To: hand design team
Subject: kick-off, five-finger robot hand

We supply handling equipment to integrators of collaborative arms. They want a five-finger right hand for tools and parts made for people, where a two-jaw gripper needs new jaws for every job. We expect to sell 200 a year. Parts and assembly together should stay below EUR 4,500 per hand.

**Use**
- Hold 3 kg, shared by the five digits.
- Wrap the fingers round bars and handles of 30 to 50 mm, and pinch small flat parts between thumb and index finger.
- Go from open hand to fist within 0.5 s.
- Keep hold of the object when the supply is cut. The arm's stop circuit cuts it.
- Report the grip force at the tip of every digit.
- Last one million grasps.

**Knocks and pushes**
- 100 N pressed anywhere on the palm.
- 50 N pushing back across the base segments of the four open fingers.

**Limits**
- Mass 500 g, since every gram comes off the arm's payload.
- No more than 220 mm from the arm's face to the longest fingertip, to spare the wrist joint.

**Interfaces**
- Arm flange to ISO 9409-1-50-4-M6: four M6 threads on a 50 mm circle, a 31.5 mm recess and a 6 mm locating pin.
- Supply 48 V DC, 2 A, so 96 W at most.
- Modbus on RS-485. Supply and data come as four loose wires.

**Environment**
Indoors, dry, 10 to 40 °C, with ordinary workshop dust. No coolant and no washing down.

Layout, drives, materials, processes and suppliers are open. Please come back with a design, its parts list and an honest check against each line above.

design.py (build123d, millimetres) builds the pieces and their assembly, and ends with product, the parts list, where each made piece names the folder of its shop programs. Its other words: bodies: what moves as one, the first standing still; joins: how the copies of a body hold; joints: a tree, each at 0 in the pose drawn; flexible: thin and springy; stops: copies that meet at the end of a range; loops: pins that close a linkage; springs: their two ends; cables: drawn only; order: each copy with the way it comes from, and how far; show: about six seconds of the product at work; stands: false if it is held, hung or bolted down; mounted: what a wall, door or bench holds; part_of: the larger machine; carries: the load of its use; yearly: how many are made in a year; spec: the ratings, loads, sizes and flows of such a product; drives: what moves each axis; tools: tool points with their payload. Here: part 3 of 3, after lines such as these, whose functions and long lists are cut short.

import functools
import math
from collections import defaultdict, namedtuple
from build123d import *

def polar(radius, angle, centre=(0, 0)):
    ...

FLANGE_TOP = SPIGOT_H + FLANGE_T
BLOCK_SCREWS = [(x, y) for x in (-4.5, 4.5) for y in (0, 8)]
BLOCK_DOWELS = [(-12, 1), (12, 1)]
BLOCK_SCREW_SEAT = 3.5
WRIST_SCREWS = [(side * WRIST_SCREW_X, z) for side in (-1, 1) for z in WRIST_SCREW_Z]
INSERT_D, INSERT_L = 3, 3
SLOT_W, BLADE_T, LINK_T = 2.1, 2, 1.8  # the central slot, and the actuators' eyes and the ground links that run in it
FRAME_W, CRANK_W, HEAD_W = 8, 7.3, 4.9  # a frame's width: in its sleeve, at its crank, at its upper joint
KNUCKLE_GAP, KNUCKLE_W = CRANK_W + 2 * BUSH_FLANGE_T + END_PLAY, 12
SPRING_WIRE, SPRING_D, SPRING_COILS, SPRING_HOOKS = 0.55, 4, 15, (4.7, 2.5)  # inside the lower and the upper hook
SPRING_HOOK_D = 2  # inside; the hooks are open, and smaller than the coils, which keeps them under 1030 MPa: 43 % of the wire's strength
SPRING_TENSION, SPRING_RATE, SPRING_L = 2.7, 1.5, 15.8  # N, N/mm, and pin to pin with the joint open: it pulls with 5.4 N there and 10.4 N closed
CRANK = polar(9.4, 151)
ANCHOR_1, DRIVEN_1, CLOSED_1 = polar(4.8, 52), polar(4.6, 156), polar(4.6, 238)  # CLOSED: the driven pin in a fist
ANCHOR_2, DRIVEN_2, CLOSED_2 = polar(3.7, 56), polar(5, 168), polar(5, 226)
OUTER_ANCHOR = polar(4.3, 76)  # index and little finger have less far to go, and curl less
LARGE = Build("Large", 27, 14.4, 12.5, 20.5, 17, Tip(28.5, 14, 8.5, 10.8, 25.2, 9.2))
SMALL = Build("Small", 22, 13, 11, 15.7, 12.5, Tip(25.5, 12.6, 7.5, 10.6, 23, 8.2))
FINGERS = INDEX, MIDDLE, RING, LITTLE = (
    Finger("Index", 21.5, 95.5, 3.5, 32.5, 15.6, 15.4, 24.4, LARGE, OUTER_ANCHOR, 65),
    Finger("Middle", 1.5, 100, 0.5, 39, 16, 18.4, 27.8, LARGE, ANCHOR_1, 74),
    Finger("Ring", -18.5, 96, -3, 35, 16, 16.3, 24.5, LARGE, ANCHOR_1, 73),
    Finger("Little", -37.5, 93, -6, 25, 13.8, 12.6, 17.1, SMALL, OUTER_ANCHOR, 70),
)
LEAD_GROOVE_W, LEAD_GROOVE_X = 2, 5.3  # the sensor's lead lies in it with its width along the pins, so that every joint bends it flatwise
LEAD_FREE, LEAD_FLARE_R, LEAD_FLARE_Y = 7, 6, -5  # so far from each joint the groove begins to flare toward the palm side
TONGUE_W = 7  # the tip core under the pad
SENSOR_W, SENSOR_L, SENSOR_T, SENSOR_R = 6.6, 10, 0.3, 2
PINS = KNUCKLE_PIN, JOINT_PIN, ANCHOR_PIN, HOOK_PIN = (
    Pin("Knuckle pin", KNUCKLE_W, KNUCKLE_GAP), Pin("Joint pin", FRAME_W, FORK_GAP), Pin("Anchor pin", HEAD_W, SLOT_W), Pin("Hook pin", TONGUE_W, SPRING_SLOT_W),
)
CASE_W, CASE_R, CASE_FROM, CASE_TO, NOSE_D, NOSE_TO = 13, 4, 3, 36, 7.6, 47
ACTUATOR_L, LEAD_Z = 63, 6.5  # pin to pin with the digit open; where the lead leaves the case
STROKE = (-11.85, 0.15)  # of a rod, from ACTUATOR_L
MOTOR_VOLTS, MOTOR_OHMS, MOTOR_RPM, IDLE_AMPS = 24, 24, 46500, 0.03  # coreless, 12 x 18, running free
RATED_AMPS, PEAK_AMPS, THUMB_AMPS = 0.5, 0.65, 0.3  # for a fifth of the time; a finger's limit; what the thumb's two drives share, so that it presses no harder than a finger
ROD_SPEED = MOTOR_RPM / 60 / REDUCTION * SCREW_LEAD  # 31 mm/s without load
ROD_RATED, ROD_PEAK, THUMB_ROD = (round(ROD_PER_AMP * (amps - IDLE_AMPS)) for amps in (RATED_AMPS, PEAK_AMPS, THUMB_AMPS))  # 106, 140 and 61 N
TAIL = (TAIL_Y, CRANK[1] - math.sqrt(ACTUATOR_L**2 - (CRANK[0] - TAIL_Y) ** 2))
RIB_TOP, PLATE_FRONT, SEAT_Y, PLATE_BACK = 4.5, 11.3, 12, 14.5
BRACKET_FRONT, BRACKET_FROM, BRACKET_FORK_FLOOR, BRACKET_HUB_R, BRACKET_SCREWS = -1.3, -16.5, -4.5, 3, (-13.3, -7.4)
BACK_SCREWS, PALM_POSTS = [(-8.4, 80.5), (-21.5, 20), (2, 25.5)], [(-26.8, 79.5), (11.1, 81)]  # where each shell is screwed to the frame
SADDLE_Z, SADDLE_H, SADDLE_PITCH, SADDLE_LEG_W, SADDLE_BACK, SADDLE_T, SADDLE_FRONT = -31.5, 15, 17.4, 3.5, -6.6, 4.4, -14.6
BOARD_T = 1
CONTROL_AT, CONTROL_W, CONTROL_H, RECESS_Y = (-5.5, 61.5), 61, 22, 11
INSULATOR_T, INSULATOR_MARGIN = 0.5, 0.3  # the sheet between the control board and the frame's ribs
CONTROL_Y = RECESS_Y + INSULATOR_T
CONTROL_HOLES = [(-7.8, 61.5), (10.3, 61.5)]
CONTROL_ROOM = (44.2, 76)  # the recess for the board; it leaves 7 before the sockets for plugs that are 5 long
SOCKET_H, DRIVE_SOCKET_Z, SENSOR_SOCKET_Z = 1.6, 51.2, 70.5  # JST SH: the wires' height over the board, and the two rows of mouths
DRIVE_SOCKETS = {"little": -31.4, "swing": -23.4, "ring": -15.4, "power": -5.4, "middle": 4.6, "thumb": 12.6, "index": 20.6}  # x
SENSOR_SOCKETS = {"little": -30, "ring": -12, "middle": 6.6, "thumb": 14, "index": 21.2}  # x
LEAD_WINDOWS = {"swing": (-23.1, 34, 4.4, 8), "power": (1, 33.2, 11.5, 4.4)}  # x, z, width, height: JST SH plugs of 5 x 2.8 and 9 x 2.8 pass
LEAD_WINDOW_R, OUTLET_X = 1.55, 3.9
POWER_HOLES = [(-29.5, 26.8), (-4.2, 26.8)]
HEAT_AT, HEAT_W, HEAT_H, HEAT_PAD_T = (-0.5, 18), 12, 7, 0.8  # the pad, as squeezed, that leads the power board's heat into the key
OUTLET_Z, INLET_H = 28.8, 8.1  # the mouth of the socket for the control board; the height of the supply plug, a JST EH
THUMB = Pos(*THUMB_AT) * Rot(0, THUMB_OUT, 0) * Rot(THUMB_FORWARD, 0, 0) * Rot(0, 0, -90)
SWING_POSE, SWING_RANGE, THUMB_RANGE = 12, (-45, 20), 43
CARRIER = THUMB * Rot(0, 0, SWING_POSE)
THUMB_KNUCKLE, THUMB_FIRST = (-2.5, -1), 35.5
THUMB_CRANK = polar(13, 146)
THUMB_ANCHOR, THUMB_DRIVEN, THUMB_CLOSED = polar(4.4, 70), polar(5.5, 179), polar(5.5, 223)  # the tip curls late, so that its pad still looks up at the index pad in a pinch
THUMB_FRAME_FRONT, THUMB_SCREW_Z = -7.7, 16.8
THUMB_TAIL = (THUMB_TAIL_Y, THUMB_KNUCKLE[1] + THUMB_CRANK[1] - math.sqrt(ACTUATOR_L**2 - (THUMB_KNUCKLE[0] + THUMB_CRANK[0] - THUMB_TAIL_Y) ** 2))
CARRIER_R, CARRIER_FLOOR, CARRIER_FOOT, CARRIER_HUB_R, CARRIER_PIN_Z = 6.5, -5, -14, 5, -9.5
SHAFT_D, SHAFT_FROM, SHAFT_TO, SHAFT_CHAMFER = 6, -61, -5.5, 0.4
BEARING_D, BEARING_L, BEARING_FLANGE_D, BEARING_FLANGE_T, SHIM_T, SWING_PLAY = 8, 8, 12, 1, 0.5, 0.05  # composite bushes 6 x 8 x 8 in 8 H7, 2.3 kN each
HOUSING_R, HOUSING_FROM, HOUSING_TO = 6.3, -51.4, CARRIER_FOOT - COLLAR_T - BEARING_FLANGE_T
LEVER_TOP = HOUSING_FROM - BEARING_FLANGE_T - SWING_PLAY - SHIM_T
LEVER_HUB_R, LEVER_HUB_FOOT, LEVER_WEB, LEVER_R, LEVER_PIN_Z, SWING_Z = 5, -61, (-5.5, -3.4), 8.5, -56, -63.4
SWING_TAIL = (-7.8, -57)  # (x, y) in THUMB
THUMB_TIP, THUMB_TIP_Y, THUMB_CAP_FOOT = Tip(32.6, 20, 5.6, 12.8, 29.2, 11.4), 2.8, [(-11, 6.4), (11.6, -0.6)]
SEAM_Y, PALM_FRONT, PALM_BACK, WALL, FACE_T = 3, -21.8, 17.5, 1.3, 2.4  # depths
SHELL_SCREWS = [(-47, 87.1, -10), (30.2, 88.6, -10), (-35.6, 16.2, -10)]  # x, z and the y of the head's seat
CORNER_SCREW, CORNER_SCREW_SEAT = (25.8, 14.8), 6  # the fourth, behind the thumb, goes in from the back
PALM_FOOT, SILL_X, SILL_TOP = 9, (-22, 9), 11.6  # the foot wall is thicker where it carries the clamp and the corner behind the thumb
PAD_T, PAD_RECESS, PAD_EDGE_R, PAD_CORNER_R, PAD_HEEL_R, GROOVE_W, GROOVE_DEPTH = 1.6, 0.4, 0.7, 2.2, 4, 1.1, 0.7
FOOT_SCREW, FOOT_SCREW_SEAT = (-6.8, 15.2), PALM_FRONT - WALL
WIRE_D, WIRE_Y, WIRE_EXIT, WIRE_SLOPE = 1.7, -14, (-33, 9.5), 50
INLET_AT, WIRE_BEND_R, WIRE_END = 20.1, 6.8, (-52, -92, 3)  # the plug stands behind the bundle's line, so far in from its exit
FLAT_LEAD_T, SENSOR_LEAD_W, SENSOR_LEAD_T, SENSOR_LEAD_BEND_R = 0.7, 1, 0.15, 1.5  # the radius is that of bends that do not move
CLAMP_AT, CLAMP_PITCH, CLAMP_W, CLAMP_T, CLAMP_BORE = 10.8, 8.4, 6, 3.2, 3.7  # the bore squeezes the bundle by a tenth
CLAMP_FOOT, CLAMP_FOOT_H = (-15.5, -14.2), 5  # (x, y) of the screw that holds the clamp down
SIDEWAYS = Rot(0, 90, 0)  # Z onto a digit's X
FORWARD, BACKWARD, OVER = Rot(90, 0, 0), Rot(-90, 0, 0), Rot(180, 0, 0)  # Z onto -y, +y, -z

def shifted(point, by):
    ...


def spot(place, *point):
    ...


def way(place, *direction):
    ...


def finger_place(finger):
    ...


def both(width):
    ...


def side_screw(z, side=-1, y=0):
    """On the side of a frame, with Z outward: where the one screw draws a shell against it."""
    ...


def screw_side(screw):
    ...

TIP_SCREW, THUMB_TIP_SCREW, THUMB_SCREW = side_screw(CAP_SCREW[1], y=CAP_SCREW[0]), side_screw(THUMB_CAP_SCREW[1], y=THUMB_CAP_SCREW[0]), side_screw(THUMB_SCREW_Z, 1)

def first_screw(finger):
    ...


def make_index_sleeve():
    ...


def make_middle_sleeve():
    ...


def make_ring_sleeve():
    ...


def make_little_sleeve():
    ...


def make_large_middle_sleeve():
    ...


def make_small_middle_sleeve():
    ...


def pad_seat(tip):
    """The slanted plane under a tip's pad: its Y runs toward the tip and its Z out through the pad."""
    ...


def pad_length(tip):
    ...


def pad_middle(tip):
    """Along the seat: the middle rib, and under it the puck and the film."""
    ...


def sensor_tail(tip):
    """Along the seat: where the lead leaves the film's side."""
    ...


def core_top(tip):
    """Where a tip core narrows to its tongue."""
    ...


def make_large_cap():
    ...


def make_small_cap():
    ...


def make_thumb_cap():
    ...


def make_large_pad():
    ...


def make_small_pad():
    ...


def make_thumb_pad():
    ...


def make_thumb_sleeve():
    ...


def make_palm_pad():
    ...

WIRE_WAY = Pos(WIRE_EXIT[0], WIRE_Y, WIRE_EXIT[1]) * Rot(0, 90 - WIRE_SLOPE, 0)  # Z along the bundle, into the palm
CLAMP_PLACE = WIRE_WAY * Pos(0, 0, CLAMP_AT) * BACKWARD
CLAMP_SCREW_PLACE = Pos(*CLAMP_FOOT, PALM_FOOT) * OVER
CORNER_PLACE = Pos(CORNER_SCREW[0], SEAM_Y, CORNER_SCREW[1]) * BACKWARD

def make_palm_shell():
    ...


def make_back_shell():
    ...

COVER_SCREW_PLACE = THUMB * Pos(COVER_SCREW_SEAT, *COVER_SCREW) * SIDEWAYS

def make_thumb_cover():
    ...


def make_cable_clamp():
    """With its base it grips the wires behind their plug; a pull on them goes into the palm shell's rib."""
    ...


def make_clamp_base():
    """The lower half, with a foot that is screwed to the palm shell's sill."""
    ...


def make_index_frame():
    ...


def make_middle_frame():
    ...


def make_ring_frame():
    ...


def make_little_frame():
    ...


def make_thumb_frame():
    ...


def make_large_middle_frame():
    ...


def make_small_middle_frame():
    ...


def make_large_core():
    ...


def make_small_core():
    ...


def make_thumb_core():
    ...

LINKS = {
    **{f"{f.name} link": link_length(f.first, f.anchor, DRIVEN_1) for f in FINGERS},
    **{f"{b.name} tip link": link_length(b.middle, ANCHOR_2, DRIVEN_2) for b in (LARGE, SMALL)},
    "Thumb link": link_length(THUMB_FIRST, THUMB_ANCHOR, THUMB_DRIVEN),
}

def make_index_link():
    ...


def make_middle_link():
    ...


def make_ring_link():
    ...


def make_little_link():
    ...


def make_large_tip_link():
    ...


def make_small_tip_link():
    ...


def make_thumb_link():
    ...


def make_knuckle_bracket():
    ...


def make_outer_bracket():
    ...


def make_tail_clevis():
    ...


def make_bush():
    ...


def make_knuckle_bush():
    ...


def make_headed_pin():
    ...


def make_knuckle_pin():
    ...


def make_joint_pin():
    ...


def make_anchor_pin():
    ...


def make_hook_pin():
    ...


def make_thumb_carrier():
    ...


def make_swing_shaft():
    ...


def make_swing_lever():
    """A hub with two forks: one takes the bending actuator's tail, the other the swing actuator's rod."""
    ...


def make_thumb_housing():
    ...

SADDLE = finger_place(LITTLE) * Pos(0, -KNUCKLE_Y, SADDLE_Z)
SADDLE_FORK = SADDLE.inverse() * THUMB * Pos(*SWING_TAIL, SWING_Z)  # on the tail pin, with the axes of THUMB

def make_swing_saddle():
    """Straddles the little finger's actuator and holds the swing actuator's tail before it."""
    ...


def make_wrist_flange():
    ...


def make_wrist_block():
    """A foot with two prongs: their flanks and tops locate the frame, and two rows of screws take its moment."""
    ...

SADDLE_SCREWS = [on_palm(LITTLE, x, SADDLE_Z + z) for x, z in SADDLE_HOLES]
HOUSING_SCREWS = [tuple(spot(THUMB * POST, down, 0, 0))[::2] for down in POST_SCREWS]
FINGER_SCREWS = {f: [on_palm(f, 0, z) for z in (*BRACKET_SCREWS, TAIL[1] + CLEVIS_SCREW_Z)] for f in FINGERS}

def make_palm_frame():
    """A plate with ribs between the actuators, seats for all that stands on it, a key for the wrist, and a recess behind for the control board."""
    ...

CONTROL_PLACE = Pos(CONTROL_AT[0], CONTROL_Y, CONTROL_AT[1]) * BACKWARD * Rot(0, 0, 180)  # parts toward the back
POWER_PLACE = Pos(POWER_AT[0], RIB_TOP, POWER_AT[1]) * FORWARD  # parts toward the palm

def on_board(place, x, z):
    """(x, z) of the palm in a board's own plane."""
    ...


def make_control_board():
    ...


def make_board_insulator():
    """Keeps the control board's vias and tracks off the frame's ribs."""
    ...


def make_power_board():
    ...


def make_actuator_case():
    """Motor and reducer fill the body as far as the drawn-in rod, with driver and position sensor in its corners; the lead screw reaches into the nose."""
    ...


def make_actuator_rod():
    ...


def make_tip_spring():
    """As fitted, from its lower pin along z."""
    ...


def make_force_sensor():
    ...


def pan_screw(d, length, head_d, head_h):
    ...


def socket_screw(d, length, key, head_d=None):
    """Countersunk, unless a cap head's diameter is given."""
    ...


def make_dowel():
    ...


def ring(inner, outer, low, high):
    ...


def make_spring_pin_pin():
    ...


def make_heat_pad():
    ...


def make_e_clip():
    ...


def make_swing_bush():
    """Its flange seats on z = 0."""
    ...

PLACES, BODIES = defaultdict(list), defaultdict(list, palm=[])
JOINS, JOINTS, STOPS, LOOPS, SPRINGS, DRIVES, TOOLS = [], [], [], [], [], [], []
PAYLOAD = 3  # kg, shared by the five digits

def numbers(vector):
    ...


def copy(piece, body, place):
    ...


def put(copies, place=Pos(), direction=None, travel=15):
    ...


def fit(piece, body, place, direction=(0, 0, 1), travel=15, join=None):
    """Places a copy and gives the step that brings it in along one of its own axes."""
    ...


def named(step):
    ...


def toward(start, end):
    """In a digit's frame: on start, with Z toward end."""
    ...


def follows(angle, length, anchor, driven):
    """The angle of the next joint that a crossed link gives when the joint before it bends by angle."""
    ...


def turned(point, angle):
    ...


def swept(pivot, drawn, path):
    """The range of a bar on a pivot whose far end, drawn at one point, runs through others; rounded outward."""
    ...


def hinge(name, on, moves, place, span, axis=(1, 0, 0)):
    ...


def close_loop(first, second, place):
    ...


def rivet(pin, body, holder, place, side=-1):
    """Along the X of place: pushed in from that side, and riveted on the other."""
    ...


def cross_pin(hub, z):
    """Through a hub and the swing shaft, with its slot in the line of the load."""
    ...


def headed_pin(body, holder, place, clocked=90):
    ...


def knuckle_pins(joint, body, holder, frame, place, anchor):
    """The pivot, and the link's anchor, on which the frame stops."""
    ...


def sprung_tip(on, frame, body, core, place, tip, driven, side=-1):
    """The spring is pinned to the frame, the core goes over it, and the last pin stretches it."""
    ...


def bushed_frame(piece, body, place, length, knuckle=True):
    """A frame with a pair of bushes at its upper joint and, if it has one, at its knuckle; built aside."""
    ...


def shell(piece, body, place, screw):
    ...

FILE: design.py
def crossed_link(piece, name, on, moves, place, length, anchor, driven, span, direction):
    """span: how far the joint at place bends."""
    end = shifted(driven, (0, length))
    lying = place * toward(anchor, end)
    closed = turned(shifted(turned(driven, follows(span, length, anchor, driven)), (0, length)), span)
    hinge(name, on, name, lying, swept(anchor, end, [end, closed]))
    close_loop(name, moves, place * Pos(0, *end))
    return put(copy(piece, name, lying * Pos(LINK_T / 2, 0, 0) * Rot(0, -90, 0)), place, direction, 25)


def actuator(name, on, moves, tail, length, rock, stroke, direction):
    """Rocks on its tail pin; its rod's eye closes the loop on the link that it moves."""
    eye = tail * Pos(0, 0, length)
    parts = [copy("Actuator case", f"{name} actuator", tail), copy("Actuator rod", f"{name} rod", eye)]
    hinge(f"{name} actuator", on, f"{name} actuator", tail, rock)
    JOINTS.append({"name": f"{name} rod", "type": "slide", "on": f"{name} actuator", "moves": f"{name} rod", "at": numbers(eye.position), "axis": numbers(way(tail, 0, 0, 1)), "range": list(stroke)})
    close_loop(f"{name} rod", moves, eye)
    return parts, put(parts, tail, direction, 20)


def drive(joint, parts, tail, path, span, rated=ROD_RATED, peak=ROD_PEAK):
    """path: the crank pin's places about its joint. Torques hold at the shortest lever; the speed is the mean."""
    arm = min(abs(y * tail[1] - z * tail[0]) / math.dist((y, z), tail) for y, z in path)
    stroke = abs(math.dist(path[0], tail) - math.dist(path[-1], tail))
    DRIVES.append({"joint": joint, "by": parts, "rated": round(rated * arm / 1000, 2), "peak": round(peak * arm / 1000, 2), "speed": round(span * ROD_SPEED / stroke)})


def sensing_core(piece, body, place, tip):
    core = copy(piece, body, place)
    film = fit("Force sensor", body, place * pad_seat(tip) * Pos(0, pad_middle(tip), -SENSOR_T), travel=5, join=(core, "glue"))
    return core, named(film), {"group": body, "steps": [put(core), film]}


def pad(piece, body, place, tip, film):
    """Goes in through the cap's window, and is bonded by its puck to the sensor's film alone: a grip has no way round the sensor, however the cap sits."""
    step = fit(piece, body, place * pad_seat(tip), travel=8, join=(film, "glue"))
    TOOLS.append({"on": named(step), "at": numbers(spot(place * pad_seat(tip), 0, pad_length(tip) / 2, 4)), "payload_kg": PAYLOAD / 5})
    return step


def build_finger(finger):
    """A finger with its bracket, actuator and clevis is built aside as one unit; its shells slide on over the pinned joints."""
    name, build, knuckle = finger.name.lower(), finger.build, finger_place(finger)
    first, middle, tip = f"{name} first", f"{name} second", f"{name} tip"
    mid_joint = knuckle * Pos(0, 0, finger.first)
    end_joint = mid_joint * Pos(0, 0, build.middle)
    mid_range = follows(finger.closes, finger.first, finger.anchor, DRIVEN_1)
    hinge(f"{name} knuckle", "palm", first, knuckle, (0, finger.closes))
    hinge(f"{name} middle joint", first, middle, mid_joint, (0, mid_range + 0.1))
    hinge(f"{name} end joint", middle, tip, end_joint, (0, follows(mid_range, build.middle, ANCHOR_2, DRIVEN_2) + 0.1))
    bracket = copy("Outer bracket" if finger.anchor is OUTER_ANCHOR else "Knuckle bracket", "palm", knuckle)
    clevis = fit("Tail clevis", "palm", knuckle * Pos(0, *TAIL), (0, 0, -1), 8)
    frame, frame_group = bushed_frame(f"{finger.name} frame", first, knuckle, finger.first)
    second, second_group = bushed_frame(f"{build.name} middle frame", middle, mid_joint, build.middle, knuckle=False)
    core, film, core_group = sensing_core(f"{build.name} core", tip, end_joint, build.tip)
    crank_path = [turned(CRANK, angle) for angle in range(finger.closes + 1)]
    motor, motor_step = actuator(name, "palm", first, knuckle * toward(TAIL, CRANK), ACTUATOR_L, swept(TAIL, CRANK, crank_path), STROKE, (0, -1, -0.3))
    drive(f"{name} knuckle", motor, TAIL, crank_path, finger.closes)
    steps = [
        put(bracket), put(f"@{first}", knuckle, (0, -1, 1)),
        crossed_link(f"{finger.name} link", f"{name} link", "palm", middle, knuckle, finger.first, finger.anchor, DRIVEN_1, finger.closes, (0, -1, 0.3)),
        *knuckle_pins(f"{name} knuckle", "palm", bracket, frame, knuckle, finger.anchor),
        crossed_link(f"{build.name} tip link", f"{name} tip link", first, tip, mid_joint, build.middle, ANCHOR_2, DRIVEN_2, mid_range, (0, 0, 1)),
        rivet(ANCHOR_PIN, first, frame, mid_joint * Pos(0, *ANCHOR_2)),
        put(f"@{middle}", knuckle, (0, -1, 0.4), 25), rivet(JOINT_PIN, middle, second, mid_joint), rivet(JOINT_PIN, middle, second, mid_joint * Pos(0, *DRIVEN_1)),
        *sprung_tip(middle, second, tip, core, end_joint, build.tip, DRIVEN_2),
        *shell(f"{finger.name} sleeve", first, knuckle, first_screw(finger)), *shell(f"{build.name} middle sleeve", middle, mid_joint, side_screw(build.screw_z)),
        *shell(f"{build.name} cap", tip, end_joint, TIP_SCREW), pad(f"{build.name} pad", tip, end_joint, build.tip, film),
        motor_step, *headed_pin(first, frame, knuckle * Pos(0, *CRANK)), clevis, *headed_pin("palm", named(clevis), knuckle * Pos(0, *TAIL)),
    ]
    screws = [copy("Screw M2.5x8" if k < 2 else "Screw M2.5x6", "palm", Pos(x, PLATE_BACK, z) * BACKWARD) for k, (x, z) in enumerate(FINGER_SCREWS[finger])]
    return [frame_group, second_group, core_group, {"group": f"{name} finger", "steps": steps}, put(f"@{name} finger", Pos(), (0, -1, 0), 35), put(screws, Pos(), (0, 1, 0))]


THUMB_FIRST_PLACE = CARRIER * Pos(0, *THUMB_KNUCKLE)
THUMB_TIP_PLACE = THUMB_FIRST_PLACE * Pos(0, 0, THUMB_FIRST)
THUMB_ACTUATOR = CARRIER * toward(THUMB_TAIL, shifted(THUMB_KNUCKLE, THUMB_CRANK))
LEVER_EYE = CARRIER * Pos(-LEVER_R, 0, SWING_Z)
SWING_REACH = LEVER_EYE.position - spot(THUMB, *SWING_TAIL, SWING_Z)
SWING_ACTUATOR = Location(Plane(LEVER_EYE.position - SWING_REACH, x_dir=way(THUMB, 0, 0, 1), z_dir=SWING_REACH))


def build_thumb():
    """All that is pinned for good is built aside on the housing; the bending actuator follows the palm shell, and sleeve and cap follow the cover."""
    hinge("thumb swing", "palm", "thumb carrier", THUMB, SWING_RANGE, (0, 0, 1))
    hinge("thumb knuckle", "thumb carrier", "thumb first", THUMB_FIRST_PLACE, (0, THUMB_RANGE))
    hinge("thumb end joint", "thumb first", "thumb tip", THUMB_TIP_PLACE, (0, follows(THUMB_RANGE, THUMB_FIRST, THUMB_ANCHOR, THUMB_DRIVEN) + 0.1))
    housing = copy("Thumb housing", "palm", THUMB)
    bushes = [fit("Swing bush", "palm", THUMB * end, travel=10, join=(housing, "press")) for end in (Pos(0, 0, HOUSING_TO), Pos(0, 0, HOUSING_FROM) * OVER)]
    carrier, shaft, lever = (copy(piece, "thumb carrier", CARRIER) for piece in ("Thumb carrier", "Swing shaft", "Swing lever"))
    frame, frame_group = bushed_frame("Thumb frame", "thumb first", THUMB_FIRST_PLACE, THUMB_FIRST)
    core, film, core_group = sensing_core("Thumb core", "thumb tip", THUMB_TIP_PLACE, THUMB_TIP)
    tail, crank_path = (THUMB_TAIL[0] - THUMB_KNUCKLE[0], THUMB_TAIL[1] - THUMB_KNUCKLE[1]), [turned(THUMB_CRANK, angle) for angle in range(THUMB_RANGE + 1)]
    bender, _ = actuator("thumb", "thumb carrier", "thumb first", THUMB_ACTUATOR, ACTUATOR_L, swept(tail, THUMB_CRANK, crank_path), STROKE, (0, -1, 0))
    drive("thumb knuckle", bender, tail, crank_path, THUMB_RANGE, THUMB_ROD, THUMB_ROD)
    eye, short = polar(-LEVER_R, SWING_POSE), ACTUATOR_L - SWING_REACH.length
    lever_path, stroke = [turned(eye, angle) for angle in range(SWING_RANGE[0], SWING_RANGE[1] + 1)], [round(short + end, 2) for end in STROKE]
    swinger, swinger_step = actuator("swing", "palm", "thumb carrier", SWING_ACTUATOR, SWING_REACH.length, swept(SWING_TAIL, eye, lever_path), stroke, (0, 0, -1))
    drive("thumb swing", swinger, SWING_TAIL, lever_path, SWING_RANGE[1] - SWING_RANGE[0], THUMB_ROD, THUMB_ROD)
    saddle = copy("Swing saddle", "palm", SADDLE)
    steps = [
        put(housing), *bushes, put(shaft, THUMB, (0, 0, 1), 50), fit("Shim", "thumb carrier", THUMB * Pos(0, 0, LEVER_TOP), (0, 0, -1)),
        put(carrier, THUMB, (0, 0, 1)), cross_pin(carrier, CARRIER_PIN_Z),
        put(lever, THUMB, (0, 0, -1)), cross_pin(lever, LEVER_PIN_Z),
        swinger_step, *headed_pin("thumb carrier", lever, LEVER_EYE * SIDEWAYS, clocked=180),
        put(saddle, SWING_ACTUATOR, (0, 0, -1), 8), *headed_pin("palm", saddle, SADDLE * SADDLE_FORK * Rot(0, -90, 0), clocked=180),
        put("@thumb first", CARRIER, (0, -0.3, 1)),
        crossed_link("Thumb link", "thumb link", "thumb carrier", "thumb tip", THUMB_FIRST_PLACE, THUMB_FIRST, THUMB_ANCHOR, THUMB_DRIVEN, THUMB_RANGE, (0, -1, 0.3)),
        *knuckle_pins("thumb knuckle", "thumb carrier", carrier, frame, THUMB_FIRST_PLACE, THUMB_ANCHOR),
        *sprung_tip("thumb first", frame, "thumb tip", core, THUMB_TIP_PLACE, THUMB_TIP, THUMB_DRIVEN, screw_side(THUMB_SCREW)),
    ]
    housing_screws = [copy("Screw M2.5x8", "palm", Pos(x, PLATE_BACK, z) * BACKWARD) for x, z in HOUSING_SCREWS]
    saddle_screws = [copy("Screw M1.6x20", "palm", Pos(x, SADDLE_BACK - SADDLE_T, z) * FORWARD) for x, z in SADDLE_SCREWS]
    mechanism = [frame_group, core_group, {"group": "thumb", "steps": steps}, put("@thumb", Pos(), (0, -1, 0), 45), put(housing_screws, Pos(), (0, 1, 0)), put(saddle_screws, Pos(), (0, -1, 0), 25)]
    bending = [
        {"put": bender, "path": [numbers(way(CARRIER, 0, -1, 0) * 6), [0, -35, 0]]},
        *headed_pin("thumb first", frame, THUMB_FIRST_PLACE * Pos(0, *THUMB_CRANK)), *headed_pin("thumb carrier", lever, CARRIER * Pos(0, *THUMB_TAIL)),
    ]
    outside = [
        *shell("Thumb sleeve", "thumb first", THUMB_FIRST_PLACE, THUMB_SCREW),
        *shell("Thumb cap", "thumb tip", THUMB_TIP_PLACE, THUMB_TIP_SCREW), pad("Thumb pad", "thumb tip", THUMB_TIP_PLACE, THUMB_TIP, film),
    ]
    return mechanism, bending, outside


def build_wrist():
    """Comes last: flange and block are bolted to the arm, and the closed hand is screwed to them through its back."""
    flange, wrist = copy("Wrist flange", "palm", Pos()), copy("Wrist block", "palm", Pos())
    dowels = [fit("Dowel 2x8", "palm", Pos(x, y, FLANGE_TOP - 4.5), join=(flange, "press")) for x, y in BLOCK_DOWELS]
    from_below = [copy("Screw M3x8", "palm", Pos(x, y, BLOCK_SCREW_SEAT) * OVER) for x, y in BLOCK_SCREWS]
    from_behind = [copy("Sunk screw M3x8", "palm", Pos(x, PLATE_BACK, z) * BACKWARD) for x, z in WRIST_SCREWS]
    steps = [put(flange), *dowels, put(wrist, Pos(), (0, 0, 1)), put(from_below, Pos(), (0, 0, -1))]
    return [{"group": "wrist", "steps": steps}, put("@wrist", Pos(), (0, 0, -1), 20), put(from_behind, Pos(), (0, 1, 0))]


def build_boards():
    steps = [fit("Heat pad", "palm", Pos(HEAT_AT[0], RIB_TOP + HEAT_PAD_T, HEAT_AT[1]) * FORWARD, join=("Palm frame-1", "glue"))]  # its own tack holds it
    steps.append(fit("Board insulator", "palm", CONTROL_PLACE * Pos(0, 0, -INSULATOR_T), travel=30))
    for piece, place, holes, screw in (("Control board", CONTROL_PLACE, CONTROL_HOLES, "Screw M1.6x4"), ("Power board", POWER_PLACE, POWER_HOLES, "Screw M1.6x3")):
        steps += [fit(piece, "palm", place, travel=30), put([copy(screw, "palm", place * Pos(*on_board(place, x, z), BOARD_T)) for x, z in holes], place, (0, 0, 1))]
    return steps


def insert(holder, place):
    return fit("Insert M2", "palm", place, travel=5, join=(holder, "press"))  # knurled and set hot


def build_clamp():
    """Goes onto the wires first. They are plugged in and threaded through the palm shell, which then closes over the clamp and is screwed to it."""
    base, screws = copy("Clamp base", "palm", CLAMP_PLACE * OVER), [CLAMP_PLACE * Pos(x, 0, 0) for x in both(CLAMP_PITCH)]
    steps = [put(base), *[insert(base, place) for place in (*screws, Pos(*CLAMP_FOOT, SILL_TOP) * OVER)], fit("Cable clamp", "palm", CLAMP_PLACE)]
    steps += [fit("Pan screw M2x6", "palm", place * Pos(0, 0, CLAMP_T)) for place in screws]
    return [{"group": "clamp", "steps": steps}, put("@clamp", Pos(), (0, -1, 0))]


def build_palm():
    """The palm shell steps aside once on its way past the thumb, and is screwed to the frame from behind."""
    front = copy("Palm shell", "palm", Pos())
    seats = [Pos(FOOT_SCREW[0], PALM_FRONT, FOOT_SCREW[1]) * FORWARD, CORNER_PLACE, *[Pos(x, RIB_TOP, z) * BACKWARD for x, z in PALM_POSTS]]
    parts = [*[insert(front, place) for place in seats], fit("Palm pad", "palm", Pos(0, PALM_FRONT + PAD_RECESS, 0) * FORWARD, travel=5, join=(front, "glue"))]
    return [
        *build_clamp(), {"group": "front", "steps": [put(front), *parts]}, {"put": ["@front"], "path": [[0, -14, 0], [-3.5, -7, -1], [0, -53, 0]]},
        put([copy("Screw M2x16", "palm", Pos(x, PLATE_BACK, z) * BACKWARD) for x, z in PALM_POSTS], Pos(), (0, 1, 0), 20), fit("Screw M2x6", "palm", CLAMP_SCREW_PLACE),
    ]


def build_back():
    """Until it goes on, all sockets of the control board lie open: it follows the last lead, that of the thumb's bending actuator."""
    back = copy("Back shell", "palm", Pos())
    return [
        {"group": "back", "steps": [put(back), *[insert(back, Pos(x, SEAM_Y, z) * FORWARD) for x, z, _ in SHELL_SCREWS]]}, put("@back", Pos(), (0, 1, 0), 36),
        put([copy("Screw M2x6", "palm", Pos(x, PALM_BACK, z) * BACKWARD) for x, z in BACK_SCREWS], Pos(), (0, 1, 0)),
        *[fit(f"Pan screw M2x{round(SEAM_Y + INSERT_L - seat)}", "palm", Pos(x, seat, z) * FORWARD, travel=30) for x, z, seat in SHELL_SCREWS],
        fit("Pan screw M2x6", "palm", CORNER_PLACE * Pos(0, 0, CORNER_SCREW_SEAT - SEAM_Y), travel=20),
    ]


def build_cover():
    return [
        {"put": [copy("Thumb cover", "palm", Pos())], "path": [[5, -9, 8], numbers(way(THUMB, 0, 0, 1) * 100)]},
        fit("Pan screw M2x4", "palm", Pos(FOOT_SCREW[0], FOOT_SCREW_SEAT, FOOT_SCREW[1]) * FORWARD), fit("Pan screw M2x4", "palm", COVER_SCREW_PLACE * Pos(0, 0, WALL)),
    ]


ORDER = [put(copy("Palm frame", "palm", Pos()))]
for digit in FINGERS:
    ORDER += build_finger(digit)
THUMB_MECHANISM, THUMB_BENDING, THUMB_OUTSIDE = build_thumb()
ORDER += build_boards() + THUMB_MECHANISM + build_palm() + THUMB_BENDING + build_back() + build_cover() + THUMB_OUTSIDE + build_wrist()


def copies(piece, shape):
    return [place * shape for place in PLACES[piece]]


# ================================================================ Cables
# Supply: 48 V, 2 A, on the red and black wires; the arm's stop circuit cuts it, and the lead screws then hold the grasp.
# Modbus on RS-485 comes by the green and blue wires. All four are AWG 22, and end in one keyed plug at J1 of the power board: a JST EH, 3 A, whose contacts take jackets up to 1.9.
# Power board: a 2 A fuse, a surge clamp that holds 87 V at most, and two 100 V transistors that cut off a reversed supply, or one above 57 V.
# Behind them a TPS54560 makes 24 V, 3 A; a second clamp guards that rail, and a pad leads the heat into the frame.
# An 8-way flat lead takes 24 V (3 cores), 0 V (3) and the bus to the control board.
# Control board: an LMR16006 makes 3.3 V, 0.1 A for the STM32G031 and two RS-485 transceivers, one to the arm and one to the actuators.
# Both are THVD2450: their bus pins bear 70 V of either sign, so also the 53 V of a reversed supply, and they read an idle bus as high. The actuators' bus is biased too.
# Six actuators, 24 V, each with its own driver and position sensor: a 1 A fuse, a socket J2 to J7 and a 4-way flat lead each.
# The drivers hold each finger to 0.65 A and the thumb to 0.3 A, 2.9 A in all, and switch off once the screw holds the grasp.
# Five force sensors, 3.3 V, 0.3 mA: a divider on an ADC input, a socket J8 to J12 and a two-track flexible lead each.
# A lead takes a fixed quarter turn in its cap, and then crosses every joint flatwise: at a radius of 3 or more, its copper is strained by 0.2 % at most.
# An unloaded sensor gives 0.3 V through its 100k, so a broken lead reads as a fault, not as no force.
SOCKET_Y, BEHIND_Y, OUTLET_Y = CONTROL_Y + BOARD_T + SOCKET_H, (PLATE_BACK + PALM_BACK - WALL) / 2, RIB_TOP - BOARD_T - SOCKET_H
INLET = spot(WIRE_WAY, 0, 0, INLET_AT)
BESIDE_FRAME = (FRAME_W / 2 + LEAD_GROOVE_X) / 2


def on(body, place, *points):
    return [(body, spot(place, *point)) for point in points]


def bent(corners, radius):
    """Stations (body, point, direction) on a line through corners (body, point), with an arc at each corner."""
    runs = [(b - a).normalized() for (_, a), (_, b) in zip(corners, corners[1:])]
    stations = [(*corners[0], runs[0])]
    for (body, point), before, after in zip(corners[1:], runs, runs[1:]):
        half = math.radians(before.get_angle(after)) / 2
        if half > 0.02:
            stations.append((body, point - before * radius * math.tan(half), before))
        if half > 0.5:
            stations.append((body, point + (after - before).normalized() * radius * (1 / math.cos(half) - 1), (before + after).normalized()))
        stations.append((body, point + after * radius * math.tan(half), after))
    return stations + [(*corners[-1], runs[-1])]


def cable(d, finish, stations):
    return {"d": d, "finish": finish, "through": [[body, numbers(point), numbers(direction)] for body, point, direction in stations]}


def lead(d, corners):
    return cable(d, "black rubber", bent(corners, 3.4 * d))


def sensor_lead(name, corners):
    return cable(SENSOR_LEAD_T, "black rubber", bent(corners + into_sensor_socket(name), SENSOR_LEAD_BEND_R))


def behind_frame(name, x, z):
    """Through a window of the frame and up its back to a socket."""
    socket = DRIVE_SOCKETS[name]
    return on("palm", Pos(), (x, OUTLET_Y, z), (x, BEHIND_Y, z), (socket, BEHIND_Y, CONTROL_ROOM[0] + 1), (socket, SOCKET_Y, DRIVE_SOCKET_Z - 2), (socket, SOCKET_Y, DRIVE_SOCKET_Z + 0.5))


def into_sensor_socket(name):
    return on("palm", Pos(SENSOR_SOCKETS[name], SOCKET_Y, SENSOR_SOCKET_Z), (0, 0, 2), (0, 0, -0.5))


def from_sensor(body, place, tip, side):
    """From the film's side down the tongue's flank, and with a quarter turn into the cap's groove."""
    tail, flank, top = sensor_tail(tip), side * (TONGUE_W / 2 + 0.4), core_top(tip)
    film = on(body, place * pad_seat(tip), (side * SENSOR_W / 2, tail, -SENSOR_T / 2), (flank, tail - 1, -SENSOR_T / 2), (flank, tail - 3.2, -SENSOR_T / 2))
    return film + on(body, place, (flank, 0, top + 2.2), (side * BESIDE_FRAME, 0, top), (side * BESIDE_FRAME, 0, LEAD_FREE))


def finger_leads(finger):
    name, knuckle = finger.name.lower(), finger_place(finger)
    mid_joint, case, socket = knuckle * Pos(0, 0, finger.first), knuckle * toward(TAIL, CRANK), DRIVE_SOCKETS[name]
    outlet = spot(case, 0, CASE_W / 2, LEAD_Z)
    motor = [(f"{name} actuator", outlet)] + on("palm", Pos(), ((outlet.X + 2 * socket) / 3, SOCKET_Y, min(outlet.Z, DRIVE_SOCKET_Z - 3)), (socket, SOCKET_Y, DRIVE_SOCKET_Z + 0.5))
    sensor = from_sensor(f"{name} tip", mid_joint * Pos(0, 0, finger.build.middle), finger.build.tip, 1)
    sensor += on(f"{name} second", mid_joint, (BESIDE_FRAME, 0, finger.build.middle - LEAD_FREE), (BESIDE_FRAME, 0, LEAD_FREE))
    sensor += on(f"{name} first", knuckle, (BESIDE_FRAME, 0, finger.first - LEAD_FREE), (BESIDE_FRAME, 0, finger.sleeve_from), (BESIDE_FRAME, -2.4, LEAD_FREE))
    sensor += on("palm", knuckle, (BESIDE_FRAME, -BRACKET_HUB_R - 1.2, -2), (BESIDE_FRAME, -BRACKET_HUB_R, -LEAD_FREE), (5.4, -2, BRACKET_FROM - 0.6))
    return [lead(FLAT_LEAD_T, motor), sensor_lead(name, sensor)]


def thumb_leads():
    """The bending actuator's lead hangs in a loop that follows the swing; the sensor's runs close to the swing's axis."""
    (swing_x, swing_z, *_), window = LEAD_WINDOWS["swing"], LEAD_WINDOWS["power"][1]
    bender = on("thumb actuator", THUMB_ACTUATOR, (-5, 1, CASE_FROM), (-5, 1, 0), (-8, 3, 0))
    bender += on("palm", Pos(), (16, -7.5, 25), (14.8, 0.6, 25), (5, -2.5, 29), (5, -2.5, window))
    swinger = on("swing actuator", SWING_ACTUATOR, (-CASE_W / 2, 0, LEAD_Z), (-CASE_W / 2 - 3, 0, LEAD_Z)) + on("palm", Pos(), (-30, 0, swing_z))
    sensor = from_sensor("thumb tip", THUMB_TIP_PLACE, THUMB_TIP, -1)
    sensor += on("thumb first", THUMB_FIRST_PLACE, (-BESIDE_FRAME, 0, THUMB_FIRST - LEAD_FREE), (-BESIDE_FRAME, 0, THUMB_SCREW_Z - 2), (-BESIDE_FRAME, -4.8, LEAD_FREE))
    sensor += on("thumb carrier", THUMB_FIRST_PLACE, (-BESIDE_FRAME, -CARRIER_R - 0.8, -1.5), (-BESIDE_FRAME, -CARRIER_R + 0.5, -LEAD_FREE), (-KNUCKLE_W / 2 - 1, -4, -10.5), (-KNUCKLE_W / 2 - 1, 3, -12))
    sensor += on("palm", THUMB, (-9.5, 2, -23), (-HOUSING_R - 1, 1, -35))
    x, z, side = 5.8, window, CONTROL_AT[0] + CONTROL_W / 2 + 0.8
    sensor += on("palm", Pos(), (x, -2, z), (x, BEHIND_Y, z), (side, BEHIND_Y, CONTROL_ROOM[0]), (side, BEHIND_Y, CONTROL_ROOM[1] - 0.5), (SENSOR_SOCKETS["thumb"], BEHIND_Y, CONTROL_ROOM[1] - 0.5))
    return [lead(FLAT_LEAD_T, bender + behind_frame("thumb", 4.5, window)), lead(FLAT_LEAD_T, swinger + behind_frame("swing", swing_x, swing_z)), sensor_lead("thumb", sensor)]


def supply_wire(finish, phase):
    """One of four that lie close in the clamp, and open and twist a little outside."""
    bend = spot(WIRE_WAY, 0, 0, -8.5)
    corners = [Vector(INLET.X, RIB_TOP - BOARD_T - INLET_H, INLET.Z), INLET, bend, *[bend + (Vector(WIRE_END) - bend) * k for k in (0.3, 0.55, 0.8, 1)]]
    stations, side, before = [], Vector(1, 0, 0), Vector(0, -1, 0)
    for body, point, direction in bent([("palm", corner) for corner in corners], WIRE_BEND_R):
        out = max(0, (point.Y - WIRE_Y) / (WIRE_END[1] - WIRE_Y))
        side, before = side - (before + direction) * (side.dot(direction) / (1 + before.dot(direction))), direction
        u, v = polar(WIRE_D / math.sqrt(2) + min(0.9, 2.2 * out), phase - 70 * out)
        stations.append((body, point + side * u + direction.cross(side) * v, direction))
    return cable(WIRE_D, finish, stations)


CABLES = [supply_wire(f"{colour} rubber", 150 - 90 * k) for k, colour in enumerate(("#148a62", "#2f55a8", "black", "#a3241a"))]
CABLES += [lead(FLAT_LEAD_T, on("palm", Pos(), (OUTLET_X, OUTLET_Y, OUTLET_Z - 0.5)) + behind_frame("power", *LEAD_WINDOWS["power"][:2]))]
CABLES += [each for digit in FINGERS for each in finger_leads(digit)] + thumb_leads()


if __name__ == "__main__":
    assembly = Compound(children=[
        *copies("Wrist flange", make_wrist_flange()),  # Wrist flange
        *copies("Wrist block", make_wrist_block()),  # Wrist block
        *copies("Palm frame", make_palm_frame()),  # Palm frame
        *copies("Knuckle bracket", make_knuckle_bracket()),  # Knuckle bracket
        *copies("Outer bracket", make_outer_bracket()),  # Outer bracket
        *copies("Tail clevis", make_tail_clevis()),  # Tail clevis
        *copies("Index frame", make_index_frame()),  # Index frame
        *copies("Middle frame", make_middle_frame()),  # Middle frame
        *copies("Ring frame", make_ring_frame()),  # Ring frame
        *copies("Little frame", make_little_frame()),  # Little frame
        *copies("Large middle frame", make_large_middle_frame()),  # Large middle frame
        *copies("Small middle frame", make_small_middle_frame()),  # Small middle frame
        *copies("Large core", make_large_core()),  # Large core
        *copies("Small core", make_small_core()),  # Small core
        *copies("Index link", make_index_link()),  # Index link
        *copies("Middle link", make_middle_link()),  # Middle link
        *copies("Ring link", make_ring_link()),  # Ring link
        *copies("Little link", make_little_link()),  # Little link
        *copies("Large tip link", make_large_tip_link()),  # Large tip link
        *copies("Small tip link", make_small_tip_link()),  # Small tip link
        *copies("Bush", make_bush()),  # Bush
        *copies("Knuckle bush", make_knuckle_bush()),  # Knuckle bush
        *copies("Headed pin", make_headed_pin()),  # Headed pin
        *copies("Knuckle pin", make_knuckle_pin()),  # Knuckle pin
        *copies("Joint pin", make_joint_pin()),  # Joint pin
        *copies("Anchor pin", make_anchor_pin()),  # Anchor pin
        *copies("Hook pin", make_hook_pin()),  # Hook pin
        *copies("Thumb housing", make_thumb_housing()),  # Thumb housing
        *copies("Swing shaft", make_swing_shaft()),  # Swing shaft
        *copies("Thumb carrier", make_thumb_carrier()),  # Thumb carrier
        *copies("Swing lever", make_swing_lever()),  # Swing lever
        *copies("Swing saddle", make_swing_saddle()),  # Swing saddle
        *copies("Thumb frame", make_thumb_frame()),  # Thumb frame
        *copies("Thumb link", make_thumb_link()),  # Thumb link
        *copies("Thumb core", make_thumb_core()),  # Thumb core
        *copies("Index sleeve", make_index_sleeve()),  # Index sleeve
        *copies("Middle sleeve", make_middle_sleeve()),  # Middle sleeve
        *copies("Ring sleeve", make_ring_sleeve()),  # Ring sleeve
        *copies("Little sleeve", make_little_sleeve()),  # Little sleeve
        *copies("Large middle sleeve", make_large_middle_sleeve()),  # Large middle sleeve
        *copies("Small middle sleeve", make_small_middle_sleeve()),  # Small middle sleeve
        *copies("Large cap", make_large_cap()),  # Large cap
        *copies("Small cap", make_small_cap()),  # Small cap
        *copies("Thumb sleeve", make_thumb_sleeve()),  # Thumb sleeve
        *copies("Thumb cap", make_thumb_cap()),  # Thumb cap
        *copies("Palm shell", make_palm_shell()),  # Palm shell
        *copies("Back shell", make_back_shell()),  # Back shell
        *copies("Thumb cover", make_thumb_cover()),  # Thumb cover
        *copies("Cable clamp", make_cable_clamp()),  # Cable clamp
        *copies("Clamp base", make_clamp_base()),  # Clamp base
        *copies("Palm pad", make_palm_pad()),  # Palm pad
        *copies("Large pad", make_large_pad()),  # Large pad
        *copies("Small pad", make_small_pad()),  # Small pad
        *copies("Thumb pad", make_thumb_pad()),  # Thumb pad

        *copies("Control board", make_control_board()),  # Control board
        *copies("Board insulator", make_board_insulator()),  # Board insulator
        *copies("Power board", make_power_board()),  # Power board
        *copies("Actuator case", make_actuator_case()),  # Actuator case
        *copies("Actuator rod", make_actuator_rod()),  # Actuator rod
        *copies("Force sensor", make_force_sensor()),  # Force sensor
        *copies("Tip spring", make_tip_spring()),  # Tip spring
        *copies("Swing bush", make_swing_bush()),  # Swing bush
        *copies("Shim", ring(SHAFT_D + 0.05, BEARING_FLANGE_D, 0, SHIM_T)),  # Shim
        *copies("E-clip", make_e_clip()),  # E-clip
        *copies("Insert M2", ring(2, INSERT_D, -INSERT_L, 0)),  # Insert M2
        *copies("Dowel 2x8", make_dowel()),  # Dowel 2x8
        *copies("Spring pin", make_spring_pin_pin()),  # Spring pin
        *copies("Heat pad", make_heat_pad()),  # Heat pad
        *copies("Screw M1.6x3", pan_screw(1.6, 3, 3.2, 1.3)),  # Screw M1.6x3
        *copies("Screw M1.6x4", pan_screw(1.6, 4, 3.2, 1.3)),  # Screw M1.6x4
        *copies("Screw M1.6x20", socket_screw(1.6, 20, 1.5, 3)),  # Screw M1.6x20
        *copies("Screw M2x6", socket_screw(2, 6, 1.3)),  # Screw M2x6
        *copies("Screw M2x16", socket_screw(2, 16, 1.3)),  # Screw M2x16
        *copies("Screw M2.5x6", socket_screw(2.5, 6, 1.5)),  # Screw M2.5x6
        *copies("Screw M2.5x8", socket_screw(2.5, 8, 1.5)),  # Screw M2.5x8
        *copies("Screw M3x8", socket_screw(3, 8, 2.5, 5.5)),  # Screw M3x8
        *copies("Sunk screw M3x8", socket_screw(3, 8, 2)),  # Sunk screw M3x8
        *copies("Pan screw M2x4", pan_screw(2, 4, 4, 1.6)),  # Pan screw M2x4
        *copies("Pan screw M2x6", pan_screw(2, 6, 4, 1.6)),  # Pan screw M2x6
        *copies("Pan screw M2x16", pan_screw(2, 16, 4, 1.6)),  # Pan screw M2x16
    ])


def made(names, material, finish, **more):
    return {name: {"folder": name.lower().replace(" ", "_"), "material": material, "finish": finish, **more} for name in names}


def grasp(fingers, thumb, swing):
    return {**{f"{f.name.lower()} knuckle": angle for f, angle in zip(FINGERS, fingers)}, "thumb knuckle": thumb, "thumb swing": swing}


ACTUATOR = f"micro linear servo actuator {MOTOR_VOLTS} V, {ROD_RATED} N at {RATED_AMPS} A, {ROD_PEAK} N at {PEAK_AMPS} A, {ROD_SPEED:.0f} mm/s free, stroke 12, self-locking, with position sensor and driver"
SENSOR = f"force-sensing film {SENSOR_W} x {SENSOR_L}, 20 N, with 100k across it and a flexible lead {SENSOR_LEAD_W} x {SENSOR_LEAD_T}, of 12 um rolled copper in polyimide"
SPRING = f"extension spring with open hooks {SPRING_HOOK_D} inside, music wire EN 10270-1 DH {SPRING_WIRE}, {SPRING_D} outside, {SPRING_COILS} coils, free length {sum(SPRING_HOOKS) + (SPRING_COILS + 1) * SPRING_WIRE:.1f}, {SPRING_RATE} N/mm, initial tension {SPRING_TENSION} N"
SIZES = [build.name for build in (LARGE, SMALL)]
DIGITS = [f.name for f in FINGERS] + ["Thumb"]
FIST = [f.closes for f in FINGERS]

product = {
    "name": "Five-finger industrial dexterous hand",
    "yearly": 200,
    "part_of": "robot arm",
    "stands": False,
    "mounted": ["Wrist flange-1"],
    "pieces": {
        **made(["Wrist flange"], "aluminium 6061-T6", "#3c404a anodised aluminium"),
        **made(["Wrist block", "Palm frame", "Knuckle bracket", "Outer bracket", "Tail clevis", "Thumb housing", "Thumb carrier", "Swing lever", "Swing saddle"], "aluminium 7075-T6", "#6a6e76 anodised aluminium"),
        **made([f"{name} frame" for name in DIGITS] + [f"{size} middle frame" for size in SIZES] + [f"{size} core" for size in SIZES + ["Thumb"]], "aluminium 7075-T6", "#6a6e76 anodised aluminium"),
        **made(LINKS, "wear steel 450 HB", "blackened steel"),
        **made(["Swing shaft", "Headed pin"], "stainless steel 420", "stainless steel"),
        **made([pin.name for pin in PINS], "case-hardening steel 16MnCr5", "blackened steel", set=True),
        **made(["Bush", "Knuckle bush"], "phosphor bronze", "bronze"),
        **made([f"{name} sleeve" for name in DIGITS] + [f"{size} middle sleeve" for size in SIZES] + [f"{size} cap" for size in SIZES + ["Thumb"]], "PA12", "#b4b6be paint"),
        **made(["Palm shell", "Back shell", "Thumb cover"], "PA12", "#b4b6be paint"),
        **made(["Cable clamp", "Clamp base"], "PA12", "white plastic"),
        **made([f"{size} pad" for size in SIZES + ["Thumb", "Palm"]], "rubber NBR", "#0c0c10 rubber"),
        **made(["Control board", "Power board"], "FR4", "green plastic"),
        **made(["Board insulator"], "PET", "white plastic"),
        "Actuator case": {"bought": ACTUATOR, "material": "aluminium", "finish": "blackened steel", "grams": 26},
        "Actuator rod": {"bought": ACTUATOR, "material": "stainless steel", "finish": "#77756e stainless steel", "grams": 1.8},
        "Force sensor": {"bought": SENSOR, "material": "PET", "finish": "black plastic", "grams": 0.1},
        "Tip spring": {"bought": SPRING, "material": "spring steel, music wire", "finish": "steel", "grams": 0.35},
        "Swing bush": {"bought": "flanged composite bush 6 x 8 x 8, flange 12", "material": "mild steel strip with sintered bronze and PTFE lining", "finish": "tin-plated steel", "grams": 1.79},
        "Shim": {"bought": "shim ring 6 x 12 x 0.5, steel, DIN 988", "material": "steel", "finish": "steel", "grams": 0.33},
        "E-clip": {"bought": "DIN6799 1.5"},
        "Insert M2": {"bought": "INSERT M2x3"},
        "Dowel 2x8": {"bought": "hardened dowel pin 2 m6 x 8, steel, ISO 8734", "material": "hardened steel, 60 HRC", "finish": "ground steel", "grams": 0.2},
        "Spring pin": {"bought": "slotted spring pin ISO 8752 2 x 10, heavy duty, 2.82 kN", "material": "spring steel", "finish": "oiled spring steel", "grams": 0.146, "flexible": True},
        "Heat pad": {"bought": "thermal gap pad 12 x 7 x 1, 3 W/mK", "material": "silicone", "finish": "grey rubber", "grams": 0.2},
        "Screw M1.6x3": {"bought": "ISO7045 M1.6x3", "finish": "blackened steel"},
        "Screw M1.6x4": {"bought": "ISO7045 M1.6x4", "finish": "blackened steel"},
        "Screw M1.6x20": {"bought": "ISO4762 M1.6x20"},
        "Screw M3x8": {"bought": "ISO4762 M3x8"},
        **{f"Screw {size}": {"bought": f"ISO10642 {size}"} for size in ("M2x6", "M2x16", "M2.5x6", "M2.5x8")},
        "Sunk screw M3x8": {"bought": "ISO10642 M3x8"},
        **{f"Pan screw M2x{length}": {"bought": f"ISO7045 M2x{length}", "finish": "blackened steel"} for length in (4, 6, 16)},
    },
    "bodies": dict(BODIES),
    "joins": JOINS,
    "joints": JOINTS,
    "stops": STOPS,
    "loops": LOOPS,
    "springs": SPRINGS,
    "drives": DRIVES,
    "tools": TOOLS,
    "cables": CABLES,
    "order": ORDER,
    "show": [
        {"move": grasp((8, 8, 8, 8), 12, -45), "seconds": 0.9},
        {"move": grasp((35, 14, 8, 4), 29, -9), "seconds": 1.1},
        {"move": grasp((0, 0, 0, 0), 0, 20), "seconds": 0.9},
        {"move": grasp(FIST, 0, 20), "seconds": 1},
        {"move": grasp(FIST, 24, 20), "seconds": 0.6},
        {"move": grasp(FIST, 0, 0), "seconds": 0.6},
        {"move": grasp((0, 0, 0, 0), 0, 0), "seconds": 1},
    ],
    "carries": [
        {"on": [f"{name} sleeve-1" for name in DIGITS[:4]], "newtons": 50, "way": [0, 1, 0]},  # 5 kg across the first links
        {"on": ["Palm pad-1"], "newtons": 100, "way": [0, 1, 0]},  # what four fingers press into the palm
    ],
    "spec": {"grams": 500, "volts": 48, "watts": 96, "mates": [["Wrist flange-1", "PCD 50"]]},
}
